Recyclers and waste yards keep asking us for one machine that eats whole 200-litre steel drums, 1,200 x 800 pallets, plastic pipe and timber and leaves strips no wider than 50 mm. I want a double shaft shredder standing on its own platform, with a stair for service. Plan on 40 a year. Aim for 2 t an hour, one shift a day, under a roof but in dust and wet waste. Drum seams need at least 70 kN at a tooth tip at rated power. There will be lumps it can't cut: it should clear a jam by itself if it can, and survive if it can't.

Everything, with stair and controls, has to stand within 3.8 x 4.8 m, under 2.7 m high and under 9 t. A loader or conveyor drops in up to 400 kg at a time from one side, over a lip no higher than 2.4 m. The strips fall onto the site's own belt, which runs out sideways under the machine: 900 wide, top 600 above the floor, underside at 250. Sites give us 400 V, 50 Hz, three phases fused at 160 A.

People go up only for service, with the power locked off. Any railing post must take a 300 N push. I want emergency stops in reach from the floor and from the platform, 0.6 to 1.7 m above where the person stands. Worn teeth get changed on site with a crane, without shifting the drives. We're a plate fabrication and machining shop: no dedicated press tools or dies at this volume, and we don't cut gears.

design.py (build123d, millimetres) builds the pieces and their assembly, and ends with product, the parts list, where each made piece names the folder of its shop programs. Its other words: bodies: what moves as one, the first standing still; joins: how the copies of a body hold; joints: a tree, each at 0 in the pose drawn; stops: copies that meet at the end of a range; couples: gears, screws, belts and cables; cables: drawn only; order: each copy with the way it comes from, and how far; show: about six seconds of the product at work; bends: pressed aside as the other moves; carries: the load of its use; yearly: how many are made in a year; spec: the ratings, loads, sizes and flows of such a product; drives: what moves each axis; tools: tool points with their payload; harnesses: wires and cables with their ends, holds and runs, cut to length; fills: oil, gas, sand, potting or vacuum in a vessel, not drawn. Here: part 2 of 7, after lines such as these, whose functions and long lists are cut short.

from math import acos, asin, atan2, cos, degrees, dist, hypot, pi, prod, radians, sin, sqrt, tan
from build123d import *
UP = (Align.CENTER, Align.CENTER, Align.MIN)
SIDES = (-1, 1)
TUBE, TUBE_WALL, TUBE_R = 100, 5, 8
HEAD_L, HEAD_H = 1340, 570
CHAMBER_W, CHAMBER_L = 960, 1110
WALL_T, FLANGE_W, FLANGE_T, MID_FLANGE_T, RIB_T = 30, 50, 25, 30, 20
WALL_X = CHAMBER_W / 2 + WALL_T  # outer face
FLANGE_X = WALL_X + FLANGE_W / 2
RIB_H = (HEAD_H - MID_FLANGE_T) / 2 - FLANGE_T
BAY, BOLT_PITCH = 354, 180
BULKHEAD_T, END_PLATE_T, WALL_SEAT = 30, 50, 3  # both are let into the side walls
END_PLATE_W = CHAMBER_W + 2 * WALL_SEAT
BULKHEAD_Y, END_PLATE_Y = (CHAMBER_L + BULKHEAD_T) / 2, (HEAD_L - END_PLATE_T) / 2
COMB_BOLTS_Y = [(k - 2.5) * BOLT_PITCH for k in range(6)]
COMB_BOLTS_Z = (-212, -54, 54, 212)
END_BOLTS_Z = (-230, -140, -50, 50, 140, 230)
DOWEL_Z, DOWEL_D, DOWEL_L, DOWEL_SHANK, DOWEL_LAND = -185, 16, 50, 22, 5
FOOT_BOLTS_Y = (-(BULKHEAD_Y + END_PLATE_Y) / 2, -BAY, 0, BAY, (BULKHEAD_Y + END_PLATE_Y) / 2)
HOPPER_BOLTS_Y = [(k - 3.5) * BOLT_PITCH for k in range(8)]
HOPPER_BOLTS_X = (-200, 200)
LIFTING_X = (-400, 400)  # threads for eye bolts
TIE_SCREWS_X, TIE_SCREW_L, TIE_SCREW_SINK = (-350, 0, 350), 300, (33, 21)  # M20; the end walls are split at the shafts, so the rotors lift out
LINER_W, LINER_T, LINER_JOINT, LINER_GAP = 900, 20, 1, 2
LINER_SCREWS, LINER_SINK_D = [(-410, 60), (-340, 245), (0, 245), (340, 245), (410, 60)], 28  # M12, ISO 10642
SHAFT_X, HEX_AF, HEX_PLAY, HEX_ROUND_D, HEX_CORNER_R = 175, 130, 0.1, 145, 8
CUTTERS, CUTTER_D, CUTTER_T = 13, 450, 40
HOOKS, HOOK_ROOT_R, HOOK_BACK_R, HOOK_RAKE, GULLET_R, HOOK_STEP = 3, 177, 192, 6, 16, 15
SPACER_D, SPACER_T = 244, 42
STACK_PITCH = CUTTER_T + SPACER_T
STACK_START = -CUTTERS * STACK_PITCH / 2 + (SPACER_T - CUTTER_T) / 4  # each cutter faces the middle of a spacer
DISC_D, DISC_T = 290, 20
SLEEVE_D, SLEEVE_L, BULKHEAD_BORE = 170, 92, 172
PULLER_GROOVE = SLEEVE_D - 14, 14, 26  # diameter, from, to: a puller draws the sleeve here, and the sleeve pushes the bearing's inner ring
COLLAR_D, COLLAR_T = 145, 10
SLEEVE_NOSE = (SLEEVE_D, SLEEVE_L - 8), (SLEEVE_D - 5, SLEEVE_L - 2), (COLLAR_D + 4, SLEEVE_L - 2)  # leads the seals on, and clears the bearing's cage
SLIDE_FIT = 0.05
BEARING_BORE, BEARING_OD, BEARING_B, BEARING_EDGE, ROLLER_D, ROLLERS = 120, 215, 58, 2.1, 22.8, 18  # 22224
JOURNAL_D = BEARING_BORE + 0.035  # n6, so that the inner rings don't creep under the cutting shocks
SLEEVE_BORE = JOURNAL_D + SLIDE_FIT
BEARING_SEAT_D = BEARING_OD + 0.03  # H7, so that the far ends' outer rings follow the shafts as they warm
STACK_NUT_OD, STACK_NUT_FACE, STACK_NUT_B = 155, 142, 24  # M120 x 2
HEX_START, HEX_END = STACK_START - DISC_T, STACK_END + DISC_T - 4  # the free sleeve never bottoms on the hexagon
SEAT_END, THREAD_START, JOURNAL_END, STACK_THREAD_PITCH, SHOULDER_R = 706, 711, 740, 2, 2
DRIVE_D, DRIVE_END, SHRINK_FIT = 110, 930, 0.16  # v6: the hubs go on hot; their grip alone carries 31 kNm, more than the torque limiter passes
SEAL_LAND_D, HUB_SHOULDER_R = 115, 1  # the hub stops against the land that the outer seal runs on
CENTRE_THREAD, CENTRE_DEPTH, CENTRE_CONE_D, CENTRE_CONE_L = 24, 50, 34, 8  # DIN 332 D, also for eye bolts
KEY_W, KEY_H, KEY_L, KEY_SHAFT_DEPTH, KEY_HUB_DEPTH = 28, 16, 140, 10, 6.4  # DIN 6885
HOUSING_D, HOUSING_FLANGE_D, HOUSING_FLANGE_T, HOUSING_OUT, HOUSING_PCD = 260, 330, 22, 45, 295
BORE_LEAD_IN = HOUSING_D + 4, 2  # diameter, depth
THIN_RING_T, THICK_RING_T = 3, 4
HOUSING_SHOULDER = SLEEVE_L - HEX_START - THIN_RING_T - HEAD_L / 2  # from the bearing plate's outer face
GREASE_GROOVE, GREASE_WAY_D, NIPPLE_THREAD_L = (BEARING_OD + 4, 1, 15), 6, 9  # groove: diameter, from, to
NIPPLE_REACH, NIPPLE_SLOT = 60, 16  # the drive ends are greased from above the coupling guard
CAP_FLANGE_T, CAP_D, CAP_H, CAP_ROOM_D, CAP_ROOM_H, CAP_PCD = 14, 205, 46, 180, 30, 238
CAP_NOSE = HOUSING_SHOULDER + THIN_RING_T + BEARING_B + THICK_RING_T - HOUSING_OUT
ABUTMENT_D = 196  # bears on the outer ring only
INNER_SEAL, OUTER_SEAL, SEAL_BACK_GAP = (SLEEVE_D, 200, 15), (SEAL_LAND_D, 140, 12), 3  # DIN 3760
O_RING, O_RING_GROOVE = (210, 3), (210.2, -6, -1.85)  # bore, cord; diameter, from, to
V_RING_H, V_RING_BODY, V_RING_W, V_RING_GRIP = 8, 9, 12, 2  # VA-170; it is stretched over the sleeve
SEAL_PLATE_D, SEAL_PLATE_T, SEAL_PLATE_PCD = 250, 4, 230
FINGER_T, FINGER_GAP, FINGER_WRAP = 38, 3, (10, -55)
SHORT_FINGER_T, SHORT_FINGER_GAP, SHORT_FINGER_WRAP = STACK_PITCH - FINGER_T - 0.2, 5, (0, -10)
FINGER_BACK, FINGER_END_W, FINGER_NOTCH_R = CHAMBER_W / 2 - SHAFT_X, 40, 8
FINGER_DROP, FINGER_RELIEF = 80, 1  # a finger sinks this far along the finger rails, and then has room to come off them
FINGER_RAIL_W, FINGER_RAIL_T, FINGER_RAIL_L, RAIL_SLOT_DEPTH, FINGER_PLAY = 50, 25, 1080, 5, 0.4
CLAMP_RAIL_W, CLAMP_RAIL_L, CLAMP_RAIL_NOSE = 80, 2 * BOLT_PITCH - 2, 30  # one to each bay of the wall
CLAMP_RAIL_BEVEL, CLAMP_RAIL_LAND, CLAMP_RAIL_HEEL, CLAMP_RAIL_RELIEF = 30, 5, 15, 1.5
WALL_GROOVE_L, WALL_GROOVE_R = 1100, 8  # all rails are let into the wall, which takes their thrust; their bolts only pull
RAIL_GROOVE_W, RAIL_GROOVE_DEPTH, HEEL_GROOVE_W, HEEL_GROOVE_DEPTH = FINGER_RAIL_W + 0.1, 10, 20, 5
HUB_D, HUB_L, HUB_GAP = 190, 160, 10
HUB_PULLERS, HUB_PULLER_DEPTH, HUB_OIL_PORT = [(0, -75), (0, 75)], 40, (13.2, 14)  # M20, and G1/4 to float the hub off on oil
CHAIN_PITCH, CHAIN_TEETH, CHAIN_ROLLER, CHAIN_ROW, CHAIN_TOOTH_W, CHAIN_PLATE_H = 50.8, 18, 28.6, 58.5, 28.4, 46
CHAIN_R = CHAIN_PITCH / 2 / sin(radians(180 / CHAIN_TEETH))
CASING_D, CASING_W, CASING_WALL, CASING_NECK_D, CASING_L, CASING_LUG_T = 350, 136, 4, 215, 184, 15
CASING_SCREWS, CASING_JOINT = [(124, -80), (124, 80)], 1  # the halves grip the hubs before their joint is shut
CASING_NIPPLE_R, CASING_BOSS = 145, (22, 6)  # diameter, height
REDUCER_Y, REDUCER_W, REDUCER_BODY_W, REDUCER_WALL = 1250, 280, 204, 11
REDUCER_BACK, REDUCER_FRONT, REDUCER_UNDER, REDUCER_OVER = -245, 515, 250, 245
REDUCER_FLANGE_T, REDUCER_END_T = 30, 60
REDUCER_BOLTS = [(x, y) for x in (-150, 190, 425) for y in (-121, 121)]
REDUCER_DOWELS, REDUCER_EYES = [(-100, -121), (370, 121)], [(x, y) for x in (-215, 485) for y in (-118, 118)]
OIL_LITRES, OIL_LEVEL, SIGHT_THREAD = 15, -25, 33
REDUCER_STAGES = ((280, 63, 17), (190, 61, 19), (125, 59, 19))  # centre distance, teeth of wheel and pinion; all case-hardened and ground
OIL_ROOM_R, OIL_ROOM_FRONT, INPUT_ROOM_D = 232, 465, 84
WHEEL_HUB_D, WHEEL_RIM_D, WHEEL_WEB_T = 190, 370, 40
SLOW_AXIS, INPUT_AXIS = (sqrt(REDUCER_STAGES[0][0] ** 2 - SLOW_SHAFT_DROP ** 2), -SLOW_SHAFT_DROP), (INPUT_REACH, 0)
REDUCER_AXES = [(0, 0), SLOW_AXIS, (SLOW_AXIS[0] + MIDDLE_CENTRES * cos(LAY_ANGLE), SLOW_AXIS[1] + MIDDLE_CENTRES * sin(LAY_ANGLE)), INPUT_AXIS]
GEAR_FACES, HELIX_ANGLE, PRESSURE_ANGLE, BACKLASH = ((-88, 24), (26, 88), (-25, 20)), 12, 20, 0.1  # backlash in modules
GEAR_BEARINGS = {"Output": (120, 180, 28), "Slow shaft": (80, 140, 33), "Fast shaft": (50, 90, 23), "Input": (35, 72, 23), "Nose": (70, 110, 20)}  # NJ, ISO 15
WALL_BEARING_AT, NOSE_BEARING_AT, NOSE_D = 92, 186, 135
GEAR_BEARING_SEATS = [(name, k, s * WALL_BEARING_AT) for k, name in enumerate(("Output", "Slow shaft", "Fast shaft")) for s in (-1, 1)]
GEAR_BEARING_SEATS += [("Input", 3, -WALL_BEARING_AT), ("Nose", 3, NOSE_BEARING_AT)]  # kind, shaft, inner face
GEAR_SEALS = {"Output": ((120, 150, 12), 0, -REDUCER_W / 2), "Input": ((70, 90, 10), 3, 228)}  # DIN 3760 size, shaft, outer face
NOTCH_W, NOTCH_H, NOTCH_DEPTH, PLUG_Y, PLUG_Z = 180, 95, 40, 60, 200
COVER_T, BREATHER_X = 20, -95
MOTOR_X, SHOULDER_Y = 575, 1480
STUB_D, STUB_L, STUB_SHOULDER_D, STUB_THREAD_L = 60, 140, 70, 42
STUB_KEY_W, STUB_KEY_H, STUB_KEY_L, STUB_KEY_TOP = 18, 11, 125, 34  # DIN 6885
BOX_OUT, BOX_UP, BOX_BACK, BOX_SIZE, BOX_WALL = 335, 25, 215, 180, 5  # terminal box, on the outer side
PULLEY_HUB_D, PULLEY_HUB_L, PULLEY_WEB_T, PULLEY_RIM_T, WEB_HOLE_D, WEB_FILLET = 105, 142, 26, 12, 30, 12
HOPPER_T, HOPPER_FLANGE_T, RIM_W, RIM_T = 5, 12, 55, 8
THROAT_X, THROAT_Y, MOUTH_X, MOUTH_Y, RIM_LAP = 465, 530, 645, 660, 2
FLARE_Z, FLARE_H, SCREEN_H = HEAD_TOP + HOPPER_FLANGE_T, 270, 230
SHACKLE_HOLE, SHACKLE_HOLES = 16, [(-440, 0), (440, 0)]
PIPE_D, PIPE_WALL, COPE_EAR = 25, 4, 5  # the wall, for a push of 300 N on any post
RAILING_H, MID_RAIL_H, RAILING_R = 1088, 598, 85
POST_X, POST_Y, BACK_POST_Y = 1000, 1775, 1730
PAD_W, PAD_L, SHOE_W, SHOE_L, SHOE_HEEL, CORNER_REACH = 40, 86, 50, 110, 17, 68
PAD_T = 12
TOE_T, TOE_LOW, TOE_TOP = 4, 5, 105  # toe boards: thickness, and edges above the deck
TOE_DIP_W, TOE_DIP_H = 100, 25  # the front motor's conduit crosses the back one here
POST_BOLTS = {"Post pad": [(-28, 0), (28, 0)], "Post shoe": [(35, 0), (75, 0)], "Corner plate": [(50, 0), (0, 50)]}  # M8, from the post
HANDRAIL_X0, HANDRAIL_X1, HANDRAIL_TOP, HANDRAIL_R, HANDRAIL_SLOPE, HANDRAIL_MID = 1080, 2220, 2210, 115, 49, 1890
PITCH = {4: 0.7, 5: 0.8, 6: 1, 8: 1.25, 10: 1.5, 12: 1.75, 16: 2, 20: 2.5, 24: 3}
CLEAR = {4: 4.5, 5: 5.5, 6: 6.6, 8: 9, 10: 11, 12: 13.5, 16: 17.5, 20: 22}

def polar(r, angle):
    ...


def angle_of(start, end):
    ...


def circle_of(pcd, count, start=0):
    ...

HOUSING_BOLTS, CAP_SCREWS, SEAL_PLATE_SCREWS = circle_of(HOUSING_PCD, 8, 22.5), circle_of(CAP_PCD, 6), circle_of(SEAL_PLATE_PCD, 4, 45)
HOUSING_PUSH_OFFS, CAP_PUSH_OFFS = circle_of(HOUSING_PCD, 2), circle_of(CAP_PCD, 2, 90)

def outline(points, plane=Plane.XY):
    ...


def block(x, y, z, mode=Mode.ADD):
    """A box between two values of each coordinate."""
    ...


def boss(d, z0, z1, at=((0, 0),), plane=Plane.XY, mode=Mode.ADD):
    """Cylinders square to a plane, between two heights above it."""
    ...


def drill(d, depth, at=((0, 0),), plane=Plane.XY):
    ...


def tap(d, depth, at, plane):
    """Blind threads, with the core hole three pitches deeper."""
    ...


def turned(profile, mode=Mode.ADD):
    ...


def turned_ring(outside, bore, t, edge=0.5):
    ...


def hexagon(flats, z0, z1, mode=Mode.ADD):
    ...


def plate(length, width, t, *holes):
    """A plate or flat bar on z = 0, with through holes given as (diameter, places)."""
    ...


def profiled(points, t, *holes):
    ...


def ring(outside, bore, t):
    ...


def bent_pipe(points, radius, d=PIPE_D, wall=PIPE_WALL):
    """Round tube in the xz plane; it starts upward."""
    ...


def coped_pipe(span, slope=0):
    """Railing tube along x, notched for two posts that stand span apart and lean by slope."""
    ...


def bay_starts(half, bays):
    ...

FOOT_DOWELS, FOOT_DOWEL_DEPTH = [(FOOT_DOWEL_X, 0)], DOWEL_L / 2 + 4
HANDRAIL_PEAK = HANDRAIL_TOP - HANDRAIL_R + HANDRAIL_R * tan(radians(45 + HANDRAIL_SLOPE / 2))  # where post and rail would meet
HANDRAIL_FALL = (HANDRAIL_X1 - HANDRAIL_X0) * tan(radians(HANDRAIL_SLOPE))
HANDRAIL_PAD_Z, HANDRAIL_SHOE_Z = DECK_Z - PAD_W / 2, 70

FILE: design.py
def handrail_corners():
    span = HANDRAIL_X1 - HANDRAIL_X0
    return [(0, HANDRAIL_PAD_Z - PAD_W / 2), (0, HANDRAIL_PEAK), (span, HANDRAIL_PEAK - HANDRAIL_FALL), (span, HANDRAIL_SHOE_Z - SHOE_W / 2)]


def make_handrail():
    return bent_pipe(handrail_corners(), HANDRAIL_R)


def make_handrail_plug():
    rib = PIPE_D - 2 * PIPE_WALL + 0.1  # its soft ribs are drawn as they lie in the tube
    with BuildPart() as plug:
        turned([(0, -4), (PIPE_D, -4, fillet, 2), (PIPE_D, 0), (rib - 3, 0), (rib - 3, 12), (rib - 6, 12), (rib - 6, 0), (0, 0)])
        for z in (2, 5.5, 9):
            turned([(rib - 3, z), (rib, z), (rib, z + 1.5), (rib - 3, z + 2.5)])
    return plug.part


def make_knee_rail():
    return coped_pipe(HANDRAIL_X1 - HANDRAIL_X0, HANDRAIL_SLOPE)


def hoop_corners(half):
    return [(-half, PAD_T), (-half, RAILING_H), (half, RAILING_H), (half, PAD_T)]


def make_end_railing():
    return bent_pipe(hoop_corners(POST_X), RAILING_R)


def make_back_railing():
    return bent_pipe(hoop_corners(BACK_POST_Y), RAILING_R)


def make_railing_post():
    with BuildPart() as post:
        add(ring(PIPE_D, PIPE_D - 2 * PIPE_WALL, RAILING_H - PAD_T - COPE_EAR))
        boss(PIPE_D, -PIPE_D, PIPE_D, [(0, RAILING_H - PAD_T)], Plane.YZ, Mode.SUBTRACT)
    return post.part


def make_end_mid_rail():
    return coped_pipe(POST_X)


def make_back_mid_rail():
    return coped_pipe(BACK_POST_Y / 2)


def make_post_pad():
    with BuildPart() as pad:
        add(plate(PAD_L, PAD_W, PAD_T, (CLEAR[8], POST_BOLTS["Post pad"])))
        fillet(pad.edges().filter_by(Axis.Z).filter_by(lambda e: abs(e.center().Y) > PAD_W / 4), 5)
    return pad.part


def make_post_shoe():
    with BuildPart() as shoe:
        with BuildSketch():
            with Locations((SHOE_L / 2 - SHOE_HEEL, 0)):
                RectangleRounded(SHOE_L, SHOE_W, 5)
        extrude(amount=PAD_T)
        drill(CLEAR[8], PAD_T, POST_BOLTS["Post shoe"], Plane.XY.offset(PAD_T))
    return shoe.part


def toe_board(half, bays):
    """Stands on the feet, inside the posts, and reaches down close to the deck between them."""
    face = -PIPE_D / 2
    with BuildPart() as board:
        block((-half, half), (face - TOE_T, face), (TOE_LOW, TOE_TOP))
        for x in bay_starts(half, bays) + [half]:
            reach = 2 + (PAD_L / 2 if abs(x) < half else SHOE_L - SHOE_HEEL)
            block((x - reach, x + reach), (-PIPE_D, 0), (0, PAD_T), Mode.SUBTRACT)
    return board.part


def make_end_toe_board():
    return toe_board(POST_X, 2)


def make_back_toe_board():
    conduit = BOX_BACK - SHOULDER_Y
    with BuildPart() as board:
        add(toe_board(BACK_POST_Y, 4))
        block((conduit - TOE_DIP_W / 2, conduit + TOE_DIP_W / 2), (-PIPE_D, 0), (TOE_DIP_H, 2 * TOE_TOP), Mode.SUBTRACT)
    return board.part


def make_corner_plate():
    edge = SHOE_W / 2
    with BuildPart() as foot:
        with BuildSketch() as face:
            Polygon((-edge, -edge), (CORNER_REACH, -edge), (CORNER_REACH, edge), (edge, CORNER_REACH), (-edge, CORNER_REACH), align=None)
            fillet(face.vertices(), TUBE_R)
        extrude(amount=PAD_T)
        drill(CLEAR[8], PAD_T, POST_BOLTS["Corner plate"], Plane.XY.offset(PAD_T))
    return foot.part


# ---------------------------------------------------------------- cutting chamber

COMB_BOLTS = [(y, z) for y in COMB_BOLTS_Y for z in COMB_BOLTS_Z]
FINGER_RAILS_Z, CLAMP_RAIL_Z = COMB_BOLTS_Z[1:3], COMB_BOLTS_Z[3]
CLAMP_RAILS_Y, CLAMP_RAIL_BOLTS_Y = [y + BOLT_PITCH / 2 for y in COMB_BOLTS_Y[::2]], [s * BOLT_PITCH / 2 for s in SIDES]
DOVETAIL_RISE, DOVETAIL_NECK = FINGER_RAIL_T * tan(radians(CLAMP_RAIL_BEVEL)), CLAMP_RAIL_Z - CLAMP_RAIL_NOSE
WALL_GROOVES = [(z, RAIL_GROOVE_W, RAIL_GROOVE_DEPTH) for z in FINGER_RAILS_Z]  # level, width, depth
WALL_GROOVES += [(s * (DOVETAIL_NECK + CLAMP_RAIL_W - HEEL_GROOVE_W / 2), HEEL_GROOVE_W, HEEL_GROOVE_DEPTH) for s in SIDES]
END_BOLTS = [(s * y, z) for s in SIDES for y in (BULKHEAD_Y, END_PLATE_Y) for z in END_BOLTS_Z]
DOWELS = [(s * END_PLATE_Y, DOWEL_Z) for s in SIDES]
SHAFT_HOLES = [(s * SHAFT_X, 0) for s in SIDES]
WALL_SEATS = [(s * inner, s * outer) for s in SIDES for inner, outer in ((CHAMBER_L / 2, CHAMBER_L / 2 + BULKHEAD_T + 1), (HEAD_L / 2 - END_PLATE_T, HEAD_L / 2))]
PLATE_EDGES = [Plane((s * END_PLATE_W / 2, 0, 0), x_dir=(0, 1, 0), z_dir=(s, 0, 0)) for s in SIDES]
PLATE_TOP, PLATE_FACE = Plane((0, HEAD_H / 2, 0), x_dir=(1, 0, 0), z_dir=(0, 1, 0)), Plane.XY.offset(END_PLATE_T / 2)
PLATE_JOINT, PLATE_SOLE = PLATE_TOP.offset(-HEAD_H / 2), Plane((0, -HEAD_H / 2, 0), x_dir=(1, 0, 0), z_dir=(0, -1, 0))
PLATE_DOWELS = [(DOWEL_L - WALL_T + WALL_SEAT + 4, [(DOWEL_Z, 0)], edge) for edge in PLATE_EDGES] + [(FOOT_DOWEL_DEPTH, FOOT_DOWELS, PLATE_SOLE)]
TIE_SCREWS = [(x, 0) for x in TIE_SCREWS_X]
BULKHEAD_FACE = Plane.XY.offset(BULKHEAD_T / 2)
# Blind threads: size, depth, places, face
EDGE_THREADS = {s: [(16, 36, [(z, 0) for z in END_BOLTS_Z if s * z > 0], edge) for edge in PLATE_EDGES] for s in SIDES}
FACE_THREADS = {s: [(16, 32, [(x + u, v) for x, _ in SHAFT_HOLES for u, v in HOUSING_BOLTS if s * v > 0], PLATE_FACE)] for s in SIDES}
BULKHEAD_THREADS = EDGE_THREADS[1] + [(16, 32, [(x, 0) for x in LIFTING_X], PLATE_TOP)]
BEARING_PLATE_THREADS = EDGE_THREADS[-1] + FACE_THREADS[-1] + [(20, 42, TIE_SCREWS, PLATE_JOINT)]
BEARING_BRIDGE_THREADS = EDGE_THREADS[1] + FACE_THREADS[1]
BEARING_BRIDGE_THREADS += [(12, 24, [(x, 0) for x in HOPPER_BOLTS_X], PLATE_TOP), (24, 40, [(x, 0) for x in LIFTING_X], PLATE_TOP)]


def make_side_wall():
    """Its inner face lies on z = 0."""
    with BuildPart() as wall:
        add(plate(HEAD_L, HEAD_H, WALL_T, (CLEAR[16], COMB_BOLTS + END_BOLTS), (DOWEL_D, DOWELS)))
        for seat in WALL_SEATS:
            block(seat, (-HEAD_H / 2, HEAD_H / 2), (0, WALL_SEAT), Mode.SUBTRACT)
        for z, width, depth in WALL_GROOVES:
            with BuildSketch():
                with Locations((0, z)):
                    RectangleRounded(WALL_GROOVE_L, width, WALL_GROOVE_R)
            extrude(amount=depth, mode=Mode.SUBTRACT)
    return wall.part


def make_top_flange():
    return plate(HEAD_L, FLANGE_W, FLANGE_T, (12, [(y, 0) for y in HOPPER_BOLTS_Y]))  # M12


def make_middle_flange():
    return plate(HEAD_L, FLANGE_W, MID_FLANGE_T)


def make_bottom_flange():
    return plate(HEAD_L, FLANGE_W, FLANGE_T, (CLEAR[20], [(y, 0) for y in FOOT_BOLTS_Y]))


def make_wall_rib():
    return plate(RIB_T, FLANGE_W, RIB_H)


def end_plate(t, bore, threads, side):
    """The half of an end wall over the shafts (side 1) or under them (-1)."""
    with BuildPart() as wall:
        block((-END_PLATE_W / 2, END_PLATE_W / 2), (0, side * HEAD_H / 2), (-t / 2, t / 2))
        drill(bore, t, SHAFT_HOLES, Plane.XY.offset(t / 2))
        for row in threads:
            tap(*row)
    return wall.part


def make_bulkhead():
    """One of two like halves."""
    with BuildPart() as wall:
        add(end_plate(BULKHEAD_T, BULKHEAD_BORE, BULKHEAD_THREADS, 1))
        drill(12, BULKHEAD_T, LINER_SCREWS, BULKHEAD_FACE)  # M12
    return wall.part


def liner_blank():
    with BuildPart() as blank:
        block((-LINER_W / 2, LINER_W / 2), (LINER_JOINT / 2, HEAD_H / 2 - LINER_JOINT), (0, LINER_T))
        boss(DISC_D + 2 * LINER_GAP, 0, LINER_T, SHAFT_HOLES, mode=Mode.SUBTRACT)
    return blank.part


def make_end_liner():
    """Half of a bulkhead's wear face. It fills the room beside the end cutter, and the protector discs run in it as a labyrinth."""
    with BuildPart() as liner:
        add(liner_blank())
        with Locations(*[(x, y, LINER_T) for x, y in LINER_SCREWS]):
            CounterSinkHole(CLEAR[12] / 2, LINER_SINK_D / 2, counter_sink_angle=90)
    return liner.part


def make_bearing_plate():
    with BuildPart() as wall:
        add(end_plate(END_PLATE_T, HOUSING_D, BEARING_PLATE_THREADS, -1))
        drill(*BORE_LEAD_IN, SHAFT_HOLES, PLATE_FACE)
        for row in PLATE_DOWELS:
            drill(DOWEL_D, *row)
    return wall.part


def make_bearing_bridge():
    """Holds both housings down in the bearing plate."""
    with BuildPart() as bridge:
        add(end_plate(END_PLATE_T, HOUSING_D, BEARING_BRIDGE_THREADS, 1))
        drill(*BORE_LEAD_IN, SHAFT_HOLES, PLATE_FACE)
        drill(CLEAR[20], HEAD_H / 2, TIE_SCREWS, PLATE_TOP)
        drill(*TIE_SCREW_SINK, TIE_SCREWS, PLATE_TOP)
    return bridge.part


FINGERS_Y = [STACK_START + (k + 1) * STACK_PITCH - SPACER_T / 2 for k in range(CUTTERS)]
RAIL_PROUD, RAILS_EDGE = FINGER_RAIL_T - RAIL_GROOVE_DEPTH, FINGER_RAILS_Z[1] + FINGER_RAIL_W / 2
CLAMP_RAIL_SOLE = FINGER_RAIL_T + HEEL_GROOVE_DEPTH
RAIL_SLOTS = [(y - (FINGER_T + FINGER_PLAY) / 2, y + (FINGER_T + FINGER_PLAY) / 2) for y in FINGERS_Y]
# Fingers: radius and angles of the edge toward the rotor, thickness, depth of the notch for the finger rails
LONG_FINGER = SPACER_D / 2 + FINGER_GAP, FINGER_WRAP, FINGER_T, RAIL_PROUD - RAIL_SLOT_DEPTH + FINGER_RELIEF
SHORT_FINGER = CUTTER_D / 2 + SHORT_FINGER_GAP, SHORT_FINGER_WRAP, SHORT_FINGER_T, RAIL_PROUD + FINGER_RELIEF


def finger(r, wrap, t, notch, stock=0):
    """About the shaft. The back is a dovetail for the clamp rails, and the notch's lower end bears up against a finger rail; a blank has stock there.
    With its bay's lower clamp rail off, a finger is let down by FINGER_DROP, drawn off the finger rails and lowered through the discharge."""
    upper, lower = (polar(r, a) for a in wrap)
    heel = DOVETAIL_NECK + DOVETAIL_RISE
    flank = [(FINGER_BACK - FINGER_END_W, heel - FINGER_END_W * tan(radians(CLAMP_RAIL_BEVEL))), (FINGER_BACK + stock, heel + 2 * stock)]
    way, corner_relief = (notch, 2 * RAILS_EDGE + FINGER_DROP + FINGER_NOTCH_R), (notch + FINGER_NOTCH_R + 1, 3 * FINGER_NOTCH_R)
    with BuildPart() as tooth:
        with BuildSketch():
            with BuildLine():
                Polyline(lower, *[(x, -z) for x, z in flank], *flank[::-1], upper)
                ThreePointArc(upper, polar(r, sum(wrap) / 2), lower)
            make_face()
            for depth, length in (way, corner_relief):
                with Locations((FINGER_BACK + 2 * stock, length / 2 - RAILS_EDGE)):
                    RectangleRounded(2 * (depth + stock), length - 2 * stock, FINGER_NOTCH_R - stock, mode=Mode.SUBTRACT)
        extrude(amount=t / 2, both=True)
    return tooth.part


def make_finger():
    return finger(*LONG_FINGER)


def make_short_finger():
    return finger(*SHORT_FINGER)


def make_finger_rail():
    """Spaces the fingers in its slots; the lower one takes their thrust as the hooks rise past them."""
    with BuildPart() as rail:
        add(plate(FINGER_RAIL_L, FINGER_RAIL_W, FINGER_RAIL_T, (16, [(y, 0) for y in COMB_BOLTS_Y])))  # M16
        for slot in RAIL_SLOTS:
            block(slot, (-FINGER_RAIL_W, FINGER_RAIL_W), (0, RAIL_SLOT_DEPTH), Mode.SUBTRACT)
    return rail.part


def clamp_rail_cuts():
    """Sections of the relief beside the heel, and of the bevel that lies over the dovetails."""
    edge, heel, floor = -CLAMP_RAIL_NOSE, CLAMP_RAIL_W - CLAMP_RAIL_NOSE - CLAMP_RAIL_HEEL, FINGER_RAIL_T - CLAMP_RAIL_RELIEF
    return [[(edge, floor), (heel, floor), (heel, CLAMP_RAIL_SOLE), (edge, CLAMP_RAIL_SOLE)], [(edge, 0), (edge + DOVETAIL_RISE, FINGER_RAIL_T), (edge, FINGER_RAIL_T)]]


def make_clamp_rail():
    """About its bolts. It rocks on its heel, which abuts the flank of a groove in the wall, and wedges the fingers onto the wall."""
    with BuildPart() as rail:
        block((-CLAMP_RAIL_L / 2, CLAMP_RAIL_L / 2), (-CLAMP_RAIL_NOSE, CLAMP_RAIL_W - CLAMP_RAIL_NOSE), (-CLAMP_RAIL_LAND, CLAMP_RAIL_SOLE))
        boss(16, -CLAMP_RAIL_LAND, CLAMP_RAIL_SOLE, [(y, 0) for y in CLAMP_RAIL_BOLTS_Y], mode=Mode.SUBTRACT)  # M16
        for section in clamp_rail_cuts():
            extrude(outline(section, Plane.YZ), CLAMP_RAIL_L, both=True, mode=Mode.SUBTRACT)
    return rail.part


# ---------------------------------------------------------------- rotors and their bearings

def key_seats(z):
    """The floors of the two seats under a coupling hub whose middle is at z."""
    return [Plane((s * (DRIVE_D / 2 - KEY_SHAFT_DEPTH), 0, z), x_dir=(0, 0, 1), z_dir=(s, 0, 0)) for s in SIDES]


def key_shape(length, width, height, floor=Plane.XY, mode=Mode.ADD):
    """A round-ended key to DIN 6885 A, or its seat."""
    with BuildSketch(floor) as slot:
        SlotOverall(length, width)
    extrude(slot.sketch, height, mode=mode)


KEY_AT = HUB_L / 2 - DRIVE_END
KEY_SEATS = key_seats(KEY_AT)


def shaft_outline():
    """As turned, from the drive end; the hexagon keeps its turned corners."""
    root, hub_seat = BEARING_BORE - 1.5 * STACK_THREAD_PITCH, DRIVE_D + SHRINK_FIT
    journals = [[(HEX_ROUND_D, shoulder), (JOURNAL_D, shoulder, fillet, SHOULDER_R), (JOURNAL_D, s * SEAT_END), (root, s * (SEAT_END + 1)),
                 (root, s * (THREAD_START - 1)), (BEARING_BORE, s * THREAD_START), (BEARING_BORE, s * (JOURNAL_END - 2)), (BEARING_BORE - 4, s * JOURNAL_END)]
                for s, shoulder in zip(SIDES, (HEX_START, HEX_END))]
    stop = HUB_L - DRIVE_END
    land = [(hub_seat, stop, fillet, HUB_SHOULDER_R), (SEAL_LAND_D - 1, stop), (SEAL_LAND_D, stop + 2), (SEAL_LAND_D, -JOURNAL_END)]
    return [(DRIVE_D - 3, -DRIVE_END), (hub_seat, 4 - DRIVE_END)] + land + journals[0][::-1] + journals[1]


def centre_hole(end):
    """From the shaft's end at this z inward."""
    s, core, floor = (1 if end < 0 else -1), CENTRE_THREAD - PITCH[CENTRE_THREAD], CENTRE_DEPTH + 3 * PITCH[CENTRE_THREAD]
    return [(CENTRE_CONE_D, end), (CENTRE_THREAD + 1, end + s * CENTRE_CONE_L), (core, end + s * CENTRE_CONE_L), (core, end + s * floor), (0, end + s * floor)]


def make_shaft():
    with BuildPart() as shaft:
        turned(centre_hole(-DRIVE_END)[::-1] + shaft_outline() + centre_hole(JOURNAL_END))
        boss(CENTRE_THREAD, -DRIVE_END, CENTRE_DEPTH - DRIVE_END, mode=Mode.SUBTRACT)
        boss(CENTRE_THREAD, JOURNAL_END - CENTRE_DEPTH, JOURNAL_END, mode=Mode.SUBTRACT)
        with BuildSketch(Plane.XY.offset(HEX_START)):
            Circle(HEX_ROUND_D)
            RegularPolygon((HEX_AF - HEX_PLAY) / 2, 6, major_radius=False, mode=Mode.SUBTRACT)
        extrude(amount=HEX_END - HEX_START, mode=Mode.SUBTRACT)
        for seat in KEY_SEATS:
            key_shape(KEY_L, KEY_W, KEY_H, seat, Mode.SUBTRACT)
    return shaft.part


def make_shaft_key():
    with BuildPart() as key:
        key_shape(KEY_L, KEY_W, KEY_H)
    return key.part


def hexagon_bore():
    with BuildSketch() as bore:
        RegularPolygon(HEX_AF / 2, 6, major_radius=False)
        fillet(bore.vertices(), HEX_CORNER_R)
    return bore.sketch


def cutter(setting):
    """Raked hooks that lead clockwise; the first stands at this angle from a corner of the bore."""
    pitch = 360 / HOOKS
    tips = [setting - k * pitch for k in range(HOOKS)]
    with BuildPart() as disc:
        with BuildSketch() as blade:
            with BuildLine():
                for a in tips:
                    Line(polar(CUTTER_D / 2, a), polar(HOOK_ROOT_R, a + HOOK_RAKE))
                    ThreePointArc(polar(HOOK_ROOT_R, a + HOOK_RAKE), polar(HOOK_BACK_R, a - pitch / 2), polar(CUTTER_D / 2, a - pitch))
            make_face()
            fillet(blade.vertices().sort_by_distance((0, 0, 0))[:HOOKS], GULLET_R)
        extrude(amount=CUTTER_T, dir=(0, 0, 1))
        extrude(hexagon_bore(), CUTTER_T, mode=Mode.SUBTRACT)
    return disc.part


def make_cutter_a():
    return cutter(0)


def make_cutter_b():
    return cutter(HOOK_STEP)


def make_cutter_c():
    return cutter(2 * HOOK_STEP)


def make_cutter_d():
    return cutter(3 * HOOK_STEP)


def stack_disc(d, t):
    with BuildPart() as disc:
        turned([(0, 0), (d, 0, chamfer, 1), (d, t, chamfer, 1), (0, t)])
        extrude(hexagon_bore(), t, mode=Mode.SUBTRACT)
    return disc.part


def make_spacer():
    return stack_disc(SPACER_D, SPACER_T)


def make_protector_disc():
    return stack_disc(DISC_D, DISC_T)


def make_seal_sleeve():
    with BuildPart() as sleeve:
        turned([(SLEEVE_BORE, 0, chamfer, SHOULDER_R + 0.5), (SLEEVE_D, 0, chamfer, 1), *SLEEVE_NOSE, (COLLAR_D, SLEEVE_L), (SLEEVE_BORE, SLEEVE_L, chamfer, 1)])
        floor, z0, z1 = PULLER_GROOVE
        turned([(SLEEVE_D, z0), (floor, z0), (floor, z1), (SLEEVE_D, z1)], Mode.SUBTRACT)
    return sleeve.part


def make_thrust_collar():
    return turned_ring(COLLAR_D, SLEEVE_BORE, COLLAR_T)


def locating_ring(t):
    return ring(BEARING_OD - 1, ABUTMENT_D, t)


def make_thin_locating_ring():
    return locating_ring(THIN_RING_T)


def make_thick_locating_ring():
    return locating_ring(THICK_RING_T)


NIPPLE_SEAT = Plane((0, HOUSING_FLANGE_D / 2, HOUSING_FLANGE_T / 2), x_dir=(1, 0, 0), z_dir=(0, 1, 0))


def housing_section():
    """The flange bears on z = 0; the seat is for a bearing 22224, the small bore for a seal to DIN 3760."""
    _, seal_d, seal_w = INNER_SEAL
    spigot, inner, throat = HOUSING_D - 2 * SLIDE_FIT, -END_PLATE_T, SLEEVE_D + 2 * SEAL_BACK_GAP
    return [(seal_d + 2, inner), (spigot, inner, chamfer, 2), (spigot, 0, fillet, 1.5), (HOUSING_FLANGE_D, 0, chamfer, 1),
            (HOUSING_FLANGE_D, HOUSING_FLANGE_T, chamfer, 1),
            (HOUSING_D, HOUSING_FLANGE_T, fillet, 3), (HOUSING_D, HOUSING_OUT, chamfer, 1), (BEARING_SEAT_D, HOUSING_OUT, chamfer, 1.5),
            (BEARING_SEAT_D, HOUSING_SHOULDER, fillet, 0.5), (ABUTMENT_D, HOUSING_SHOULDER), (ABUTMENT_D - 4, HOUSING_SHOULDER - 2), (throat, HOUSING_SHOULDER - 2),
            (throat, inner + seal_w), (seal_d, inner + seal_w), (seal_d, inner + 2)]


def ring_groove(floor_d, z0, z1):
    """A groove in a bearing's seat, or in a spigot that fits it."""
    turned([(BEARING_OD, z0), (floor_d, z0), (floor_d, z1), (BEARING_OD, z1)], Mode.SUBTRACT)


SEAL_FACE = Plane((0, 0, -END_PLATE_T), x_dir=(1, 0, 0), z_dir=(0, 0, -1))
HOUSING_THREADS = (10, 20, CAP_SCREWS, Plane.XY.offset(HOUSING_OUT)), (6, 14, SEAL_PLATE_SCREWS, SEAL_FACE)


def make_bearing_housing():
    flange = Plane.XY.offset(HOUSING_FLANGE_T)
    with BuildPart() as housing:
        turned(housing_section())
        ring_groove(*GREASE_GROOVE)
        drill(CLEAR[16], HOUSING_FLANGE_T, HOUSING_BOLTS, flange)
        drill(12, HOUSING_FLANGE_T, HOUSING_PUSH_OFFS, flange)  # M12
        for row in HOUSING_THREADS:
            tap(*row)
        drill(10, NIPPLE_THREAD_L, plane=NIPPLE_SEAT)  # M10 x 1
        drill(9, NIPPLE_THREAD_L + 3, plane=NIPPLE_SEAT)
        drill(GREASE_WAY_D, (HOUSING_FLANGE_D - BEARING_OD) / 2, plane=NIPPLE_SEAT)
    return housing.part


CAP_ROOM = [(CAP_ROOM_D - 4, CAP_ROOM_H, fillet, 6), (CAP_ROOM_D, 0)]  # as cast


def cap_section(middle):
    """The flange bears on z = 0."""
    nose, spigot = CAP_NOSE, BEARING_OD - 2 * SLIDE_FIT
    return [(ABUTMENT_D, nose), (spigot, nose, chamfer, 1), (spigot, 0, fillet, 1.5), (HOUSING_D, 0, chamfer, 1), (HOUSING_D, CAP_FLANGE_T, chamfer, 1),
            (CAP_D, CAP_FLANGE_T, fillet, 4), (CAP_D, CAP_H, chamfer, 5), *middle, *CAP_ROOM]


def closed_cap_section():
    return cap_section([(0, CAP_H), (0, CAP_ROOM_H)])


def open_cap_section():
    shaft, seal_d, seal_w = OUTER_SEAL
    throat, floor = shaft + 2 * SEAL_BACK_GAP, CAP_ROOM_H + seal_w
    return cap_section([(throat, CAP_H), (throat, floor), (seal_d, floor), (seal_d, CAP_ROOM_H + 2), (seal_d + 2, CAP_ROOM_H)])


def bearing_cap(section):
    flange = Plane.XY.offset(CAP_FLANGE_T)
    with BuildPart() as cap:
        turned(section)
        ring_groove(*O_RING_GROOVE)
        drill(CLEAR[10], CAP_FLANGE_T, CAP_SCREWS, flange)
        drill(10, CAP_FLANGE_T, CAP_PUSH_OFFS, flange)  # M10
    return cap.part


def make_closed_cap():
    return bearing_cap(closed_cap_section())


def make_open_cap():
    return bearing_cap(open_cap_section())


def make_cap_o_ring():
    bore, cord = O_RING
    with BuildPart() as seal:
        Torus((bore + cord) / 2, cord / 2)
    return seal.part


def make_seal_plate():
    """Keeps the lip seal in its bore and is the V-ring's running face."""
    with BuildPart() as cover:
        add(ring(SEAL_PLATE_D, BULKHEAD_BORE, SEAL_PLATE_T))
        drill(CLEAR[6], SEAL_PLATE_T, SEAL_PLATE_SCREWS, Plane.XY.offset(SEAL_PLATE_T))
    return cover.part


def make_v_ring():
    """Its lip presses on z = 0."""
    back, neck = V_RING_W, V_RING_W - V_RING_BODY
    section = (0, neck), (-V_RING_GRIP, neck + 1), (-V_RING_GRIP, back), (V_RING_H, back), (V_RING_H, neck + 1)
    section += (2, neck + 2), (V_RING_H, 0.6), (V_RING_H - 0.5, -0.2)  # lip
    with BuildPart() as seal:
        turned([(SLEEVE_D + 2 * h, z) for h, z in section])
    return seal.part


BEARING_MEAN_R = (BEARING_BORE + BEARING_OD) / 4
BEARING_RACE_R = hypot(BEARING_MEAN_R + ROLLER_D / 2, 0.44 * BEARING_B)


def make_bearing_outer_ring():
    with BuildPart() as outer:
        Cylinder(BEARING_OD / 2, BEARING_B, align=UP)
        chamfer(outer.edges().filter_by(GeomType.CIRCLE), BEARING_EDGE)
        with Locations((0, 0, BEARING_B / 2)):
            Sphere(BEARING_RACE_R + 0.04, mode=Mode.SUBTRACT)
            Torus(BEARING_OD / 2, 0.04 * BEARING_B, mode=Mode.SUBTRACT)  # grease groove
    return outer.part

def make_bearing_inner_ring():
    with BuildPart() as inner:
        with Locations((0, 0, 0.27 * BEARING_B), (0, 0, 0.73 * BEARING_B)):
            with PolarLocations(BEARING_MEAN_R, ROLLERS):
                Cylinder(ROLLER_D / 2, 0.36 * BEARING_B)
        with Locations((0, 0, BEARING_B / 2)):
            Cylinder(BEARING_MEAN_R + 0.15 * ROLLER_D, 0.14 * BEARING_B)  # guide ring and cage
            Sphere(BEARING_RACE_R, mode=Mode.INTERSECT)
        Cylinder(BEARING_MEAN_R - 0.4 * ROLLER_D, BEARING_B, align=UP)
        Cylinder(BEARING_BORE / 2, BEARING_B, align=UP, mode=Mode.SUBTRACT)
    return inner.part


def lock_nut(d, outside, face, width):
    with BuildPart() as nut:
        Cylinder(outside / 2, width, align=UP)
        chamfer(nut.edges().group_by(Axis.Z)[0], (outside - face) / 2)
        Cylinder(d / 2, width, align=UP, mode=Mode.SUBTRACT)
        with PolarLocations(outside / 2, 3, 60):
            Box(10, 12, width, align=UP, mode=Mode.SUBTRACT)  # spanner slots
        with Locations(*[Rot(0, 0, 120 * k) * Pos(outside / 2, 0, 14) * Rot(0, 90, 0) for k in range(3)]):
            Cylinder(4, 2, mode=Mode.SUBTRACT)  # locking screws, a little sunk
    return nut.part


def make_stack_nut():
    return lock_nut(BEARING_BORE, STACK_NUT_OD, STACK_NUT_FACE, STACK_NUT_B)


def lip_seal(shaft, outside, w):
    case = [(0.93, 0), (1, 0.1), (1, 0.9), (0.93, 1), (0.76, 1), (0.72, 0.95), (0.72, 0.28)]
    lip = [(0.3, 0.28), (0.25, 0.42), (0.3, 0.56), (0.4, 0.66), (0.36, 0.88), (0.23, 0.95), (0, 0.72), (0.2, 0.28), (0.22, 0)]
    with BuildPart() as seal:
        turned([(shaft + a * (outside - shaft), b * w) for a, b in case] + [(shaft + 2 * a * w, b * w) for a, b in lip])
    return seal.part


def make_inner_seal():
    return lip_seal(*INNER_SEAL)


def make_outer_seal():
    return lip_seal(*OUTER_SEAL)


def make_grease_nipple():
    with BuildPart() as nipple:
        turned([(2, -5.5), (10, -5.5), (10, 0), (7, 3), (4.5, 6), (6.5, 7.5), (6.5, 8.5), (4, 10.5), (2, 10.5)])
        hexagon(11, 0, 3)
    return nipple.part


def make_nipple_extension():
    with BuildPart() as extension:
        hexagon(12, 0, NIPPLE_REACH)
        boss(10, -7, 0)
        drill(10, 8, plane=Plane.XY.offset(NIPPLE_REACH))  # M10 x 1
        boss(4, -7, NIPPLE_REACH, mode=Mode.SUBTRACT)
    return extension.part


# ---------------------------------------------------------------- hopper

SIDE_LEAN, END_LEAN = atan2(MOUTH_X + RIM_LAP - THROAT_X, FLARE_H), atan2(MOUTH_Y + RIM_LAP - THROAT_Y, FLARE_H)
HOPPER_BOLTS = [(s * FLANGE_X, y) for s in SIDES for y in HOPPER_BOLTS_Y] + [(x, s * END_PLATE_Y) for s in SIDES for x in HOPPER_BOLTS_X]
END_SCREEN_L = 2 * MOUTH_X + HOPPER_T + RIM_W - RIM_T


def make_hopper_flange():
    with BuildPart() as flange:
        with BuildSketch():
            Rectangle(2 * (WALL_X + FLANGE_W), HEAD_L)
            RectangleRounded(2 * (THROAT_X - RIM_LAP), 2 * (THROAT_Y - RIM_LAP), 6, mode=Mode.SUBTRACT)
        extrude(amount=-HOPPER_FLANGE_T)
        drill(CLEAR[12], HOPPER_FLANGE_T, HOPPER_BOLTS)
    return flange.part


def flare_plate(throat, mouth, lean):
    """Its inner face lies on z = 0, with y up the slope; the lower outer edge stands on the flange."""
    slant, low = FLARE_H / cos(lean), HOPPER_T * tan(lean)
    top = mouth + RIM_LAP
    bottom = throat + (top - throat) * low / slant
    return profiled([(-bottom, low), (bottom, low), (top, slant), (-top, slant)], HOPPER_T)


def make_side_flare():
    return flare_plate(THROAT_Y, MOUTH_Y, SIDE_LEAN)


def make_end_flare():
    return flare_plate(THROAT_X, MOUTH_X, END_LEAN)


def flare_rib(lean):
    inner, outer, reach = HOPPER_T / cos(lean), RIM_W - RIM_LAP, FLARE_H * tan(lean)
    return profiled([(inner, 0), (outer, 0), (outer + reach, FLARE_H), (inner + reach, FLARE_H)], RIM_T)


def make_side_flare_rib():
    return flare_rib(SIDE_LEAN)


def make_end_flare_rib():
    return flare_rib(END_LEAN)


def make_side_rim():
    return plate(2 * MOUTH_Y, RIM_W, RIM_T)


def make_end_rim():
    return plate(2 * (MOUTH_X + RIM_W), RIM_W, RIM_T, (SHACKLE_HOLE, SHACKLE_HOLES))


def make_end_screen():
    return plate(END_SCREEN_L, SCREEN_H, HOPPER_T)


def make_back_screen():
    return plate(2 * MOUTH_Y, SCREEN_H, HOPPER_T)


def make_screen_rib():
    return plate(RIM_T, RIM_W - HOPPER_T, SCREEN_H)


def make_screen_post():
    return plate(RIM_T, RIM_W, SCREEN_H)


# ---------------------------------------------------------------- drives

def make_coupling_hub():
    """Its toothed end lies on z = 0."""
    row, mouth = (CHAIN_ROW - HUB_GAP) / 2, HUB_SHOULDER_R + 0.1
    port = Plane((0, HUB_D / 2, 0.6 * HUB_L), x_dir=(1, 0, 0), z_dir=(0, 1, 0))
    with BuildPart() as hub:
        boss(2 * CHAIN_R + 16, row - CHAIN_TOOTH_W / 2, row + CHAIN_TOOTH_W / 2)
        with BuildSketch():
            with PolarLocations(CHAIN_R + 10, CHAIN_TEETH):
                SlotCenterToCenter(20, CHAIN_ROLLER + 0.1)
        extrude(amount=HUB_L, mode=Mode.SUBTRACT)
        boss(HUB_D, 0, HUB_L)
        turned([(0, 0), (DRIVE_D, 0), (DRIVE_D, HUB_L - mouth), (DRIVE_D + 2 * mouth, HUB_L), (0, HUB_L)], Mode.SUBTRACT)
        tap(20, HUB_PULLER_DEPTH, HUB_PULLERS, Plane.XY.rotated((180, 0, 0)))
        drill(*HUB_OIL_PORT, plane=port)
        drill(4, HUB_D / 2, plane=port)
        Box(DRIVE_D + 2 * KEY_HUB_DEPTH, KEY_W, HUB_L, align=UP, mode=Mode.SUBTRACT)
    return hub.part


def make_coupling_chain():  # its links are drawn as one ring
    inner, outer = (CHAIN_ROW - CHAIN_TOOTH_W) / 2 - 1.5, (CHAIN_ROW + CHAIN_TOOTH_W) / 2 + 0.3  # the hubs close up as the shafts warm
    pins = circle_of(2 * CHAIN_R, CHAIN_TEETH)
    with BuildSketch() as links:
        Circle(CHAIN_R + 16)
        Circle(CHAIN_R - 19, mode=Mode.SUBTRACT)
        with Locations(*pins):
            Circle(CHAIN_PLATE_H / 2)
    with BuildPart() as chain:
        for z0, z1 in ((-outer - 12, -outer), (-inner, inner), (outer, outer + 12)):
            extrude(Pos(0, 0, z0) * links.sketch, z1 - z0)
        boss(CHAIN_ROLLER, -outer, outer, pins)
        boss(CHAIN_ROLLER / 2, -outer - 16, outer + 16, pins)
    return chain.part


CASING_LUGS, CASING_THREADS = Plane.YZ.offset(CASING_LUG_T), [(-y, z) for y, z in CASING_SCREWS]
CASING_NIPPLE_SEAT = Plane((CASING_NIPPLE_R, 0, CASING_W / 2 + CASING_BOSS[1]))


def make_coupling_casing():
    """One of two like halves; they close on the hubs and keep the chain in grease."""
    room = CASING_W / 2 - CASING_WALL
    side = [(CASING_D - 2 * CASING_WALL, room), (HUB_D, room), (HUB_D, CASING_L / 2), (CASING_NECK_D, CASING_L / 2), (CASING_NECK_D, CASING_W / 2),
            (CASING_D, CASING_W / 2, fillet, CASING_WALL)]
    with BuildPart() as casing:
        turned(side + [(d, -z, *edge) for d, z, *edge in side[::-1]])
        with Locations(*[(CASING_LUG_T / 2, y, z) for y, z in CASING_SCREWS + CASING_THREADS]):
            Box(CASING_LUG_T, 44, (CASING_L - CASING_W) / 2)
        split(bisect_by=Plane.YZ.offset(CASING_JOINT / 2))
        boss(CASING_BOSS[0], -CASING_BOSS[1], 0, plane=CASING_NIPPLE_SEAT)
        drill(10, CASING_BOSS[1] + CASING_WALL, plane=CASING_NIPPLE_SEAT)  # M10 x 1
        drill(CLEAR[10], CASING_LUG_T, CASING_SCREWS, CASING_LUGS)
        drill(10, CASING_LUG_T, CASING_THREADS, CASING_LUGS)  # M10
    return casing.part


SIGHT_SEAT = Plane((REDUCER_BACK, 0, OIL_LEVEL), x_dir=(0, 1, 0), z_dir=(-1, 0, 0))


def reducer_seat(k, z):
    """Square to the reducer's shaft k at this place along it, looking outward."""
    x, up = REDUCER_AXES[k]
    return Plane((x, -z, up), x_dir=(1, 0, 0), z_dir=(0, -z, 0))


def make_reducer_case():
    """The output shaft runs along y through the origin and leaves toward +y; the input leaves toward -y."""
    length, height = (REDUCER_BACK, REDUCER_FRONT), (-REDUCER_UNDER, REDUCER_OVER)
    half, body, nose = REDUCER_W / 2, REDUCER_BODY_W / 2, SHOULDER_Y - REDUCER_Y - 2
    room = body - REDUCER_WALL
    with BuildPart() as case:
        block(length, (-half, half), height)
        for s in SIDES:
            block((REDUCER_BACK + REDUCER_END_T, REDUCER_FRONT - REDUCER_END_T), (s * body, s * half),
                  (REDUCER_FLANGE_T - REDUCER_UNDER, REDUCER_OVER - REDUCER_FLANGE_T), Mode.SUBTRACT)
        for x, s in zip(length, SIDES):  # notches for the oil plugs, and six cast panels, in each end
            for z, way in zip(height, SIDES):
                block((x, x - s * NOTCH_DEPTH), (-NOTCH_W / 2, NOTCH_W / 2), (z, z - way * NOTCH_H), Mode.SUBTRACT)
            with Locations(*[(x, y, z) for y in (-78, 78) for z in (-100, -8, 84)]):
                Box(16, 76, 38, mode=Mode.SUBTRACT)
        for axis, d in zip(REDUCER_AXES, (250, 170, 120, 100)):  # bearing covers
            boss(d, 6 - half, half - 6, [axis], Plane.XZ)
        boss(180, -half, half, plane=Plane.XZ)
        boss(18, -half, half, circle_of(215, 8, 22.5), Plane.XZ)
        boss(NOSE_D, body, nose, [INPUT_AXIS], Plane.XZ)  # carries and covers the input shaft up to the belt guard
        cover = REDUCER_OVER + COVER_T
        block((-200, 330), (-105, 105), (REDUCER_OVER, cover))  # inspection cover, its screws and the filler lid
        boss(17, cover, cover + 7, [(x, y) for x in range(-185, 330, 125) for y in (-90, 90)])
        block((0, 200), (-60, 60), (cover, cover + COVER_T))
        block((0, OIL_ROOM_FRONT), (-room, room), (-OIL_ROOM_R, OIL_ROOM_R), Mode.SUBTRACT)  # oil room
        for axis, d in zip(REDUCER_AXES[::3], (2 * OIL_ROOM_R, INPUT_ROOM_D)):
            boss(d, -room, room, [axis], Plane.XZ, Mode.SUBTRACT)
        for name, k, z in GEAR_BEARING_SEATS:
            _, outside, width = GEAR_BEARINGS[name]
            boss(outside, -5, width, plane=reducer_seat(k, z), mode=Mode.SUBTRACT)
            boss(outside - 8, width, width + 3, plane=reducer_seat(k, z), mode=Mode.SUBTRACT)
        for (shaft, outside, width), k, z in GEAR_SEALS.values():
            drill(outside, width, plane=reducer_seat(k, z))
            drill(shaft + 2 * SEAL_BACK_GAP, abs(z), plane=reducer_seat(k, z))
        drill(DOWEL_D, REDUCER_FLANGE_T, REDUCER_DOWELS, Plane.XY.offset(REDUCER_FLANGE_T - REDUCER_UNDER))
        drill(16, 30, REDUCER_EYES, Plane.XY.offset(REDUCER_OVER))  # M16 for eye bolts
        drill(SIGHT_THREAD, 16, plane=SIGHT_SEAT)
        drill(SIGHT_THREAD - 8, 2 * REDUCER_END_T, plane=SIGHT_SEAT)
        drill(CLEAR[20], REDUCER_FLANGE_T, REDUCER_BOLTS, Plane.XY.offset(REDUCER_FLANGE_T - REDUCER_UNDER))
        drill(20, cover - 200, [(BREATHER_X, 0)], Plane.XY.offset(cover))
        drill(20, 12, [(PLUG_Y, s * PLUG_Z) for s in SIDES], Plane.YZ.offset(REDUCER_FRONT - NOTCH_DEPTH))
    return case.part


def gear(stage, pinion):
    """Helical involute teeth; halfway across the face, one points the way from the wheel's axis to the pinion's."""
    (centres, *pair), (z0, z1), pressure = REDUCER_STAGES[stage], GEAR_FACES[stage], radians(PRESSURE_ANGLE)
    teeth, module = pair[pinion], 2 * centres / sum(pair)
    r, step, flank = module * teeth / 2, 360 / teeth, []
    twist = degrees((z1 - z0) * tan(radians(HELIX_ANGLE)) / r) * (-1) ** (stage + pinion)
    for radius in (r - 1.25 * module, r, r + module):
        roll = acos(min(r * cos(pressure) / radius, 1))
        flank.append((radius, degrees((pi - BACKLASH) / (2 * teeth) + tan(pressure) - pressure - tan(roll) + roll)))
    with BuildSketch(Plane.XY.offset(z0), mode=Mode.PRIVATE) as section:
        with BuildLine():
            for middle in [angle_of(*REDUCER_AXES[stage:stage + 2]) + k * step - twist / 2 for k in range(teeth)]:
                rising, falling = ([polar(radius, middle + s * half) for radius, half in flank] for s in SIDES)
                ThreePointArc(*rising)
                Line(rising[-1], falling[-1])
                ThreePointArc(*falling)
                Line(falling[0], polar(flank[0][0], middle + step - flank[0][1]))
        make_face()
    add(Solid.extrude_linear_with_rotation(section.sketch.face(), (0, 0, z0), (0, 0, z1 - z0), twist))


def raceway(name):
    """Diameters of a roller bearing's inner raceway and of its rollers, and the width of its ribs."""
    bore, outside, width = GEAR_BEARINGS[name]
    return bore + (outside - bore) / 4, (outside - bore) / 4, width / 5


def inner_rings(shaft):
    for name, k, z in GEAR_BEARING_SEATS:
        if k == shaft:
            (race, roller, rib), out = raceway(name), z / abs(z)
            boss(race - 0.1, z, z + out * GEAR_BEARINGS[name][2])
            boss(race + roller / 2, z - out * 4, z + out * (rib - 0.1))


def gear_bearing(name):
    """The outer ring with its rollers; the inner ring is drawn on the shaft"""
    (_, outside, width), (race, roller, rib) = GEAR_BEARINGS[name], raceway(name)
    track, shoulder = race + 1.9 * roller, race + 1.5 * roller
    with BuildPart() as bearing:
        turned([(shoulder, 0), (outside, 0), (outside, width), (shoulder, width), (shoulder, width - rib), (track, width - rib), (track, rib), (shoulder, rib)])
        boss(roller, rib, width - rib, circle_of(race + roller, 4 * int(0.7 * (race + roller) / roller)))
    return bearing.part


def make_output_bearing():
    return gear_bearing("Output")


def make_slow_shaft_bearing():
    return gear_bearing("Slow shaft")


def make_fast_shaft_bearing():
    return gear_bearing("Fast shaft")


def make_input_bearing():
    return gear_bearing("Input")


def make_nose_bearing():
    return gear_bearing("Nose")


def make_output_seal():
    return lip_seal(*GEAR_SEALS["Output"][0])


def make_input_seal():
    return lip_seal(*GEAR_SEALS["Input"][0])


def stub_key_seat(z):
    return Plane((STUB_KEY_TOP - STUB_KEY_H, 0, z + STUB_L / 2), x_dir=(0, 0, 1), z_dir=(1, 0, 0))


def keyed_stub(z):
    """Shaft end 60 x 140 with its key seat and M20 centre thread, from a shoulder at z."""
    turned([(0, z), (STUB_D, z), (STUB_D, z + STUB_L - 2), (STUB_D - 4, z + STUB_L), (0, z + STUB_L)])
    key_shape(STUB_KEY_L, STUB_KEY_W, STUB_KEY_H, stub_key_seat(z), Mode.SUBTRACT)
    drill(20, STUB_THREAD_L, plane=Plane.XY.offset(z + STUB_L))


def make_pulley_key():
    with BuildPart() as key:
        key_shape(STUB_KEY_L, STUB_KEY_W, STUB_KEY_H)
    return key.part


OUTPUT_END = DRIVE_END + HUB_GAP - REDUCER_Y
OUTPUT_KEY_SEATS = key_seats(OUTPUT_END + HUB_L / 2)


def make_reducer_output():
    (journal, _, width), hub_seat, shoulder = GEAR_BEARINGS["Output"], DRIVE_D + SHRINK_FIT, OUTPUT_END + HUB_L
    with BuildPart() as shaft:
        turned([(0, OUTPUT_END), (hub_seat, OUTPUT_END, chamfer, 2), (hub_seat, shoulder), (0, shoulder)])
        boss(journal, shoulder, WALL_BEARING_AT + width)
        for seat in OUTPUT_KEY_SEATS:
            key_shape(KEY_L, KEY_W, KEY_H, seat, Mode.SUBTRACT)
        inner_rings(0)
        gear(0, False)
        for s, face in zip(SIDES, GEAR_FACES[0]):
            web = (sum(GEAR_FACES[0]) + s * WHEEL_WEB_T) / 2
            turned([(WHEEL_HUB_D, face), (WHEEL_HUB_D, web, fillet, WEB_FILLET), (WHEEL_RIM_D, web, fillet, WEB_FILLET), (WHEEL_RIM_D, face)], Mode.SUBTRACT)
    return shaft.part
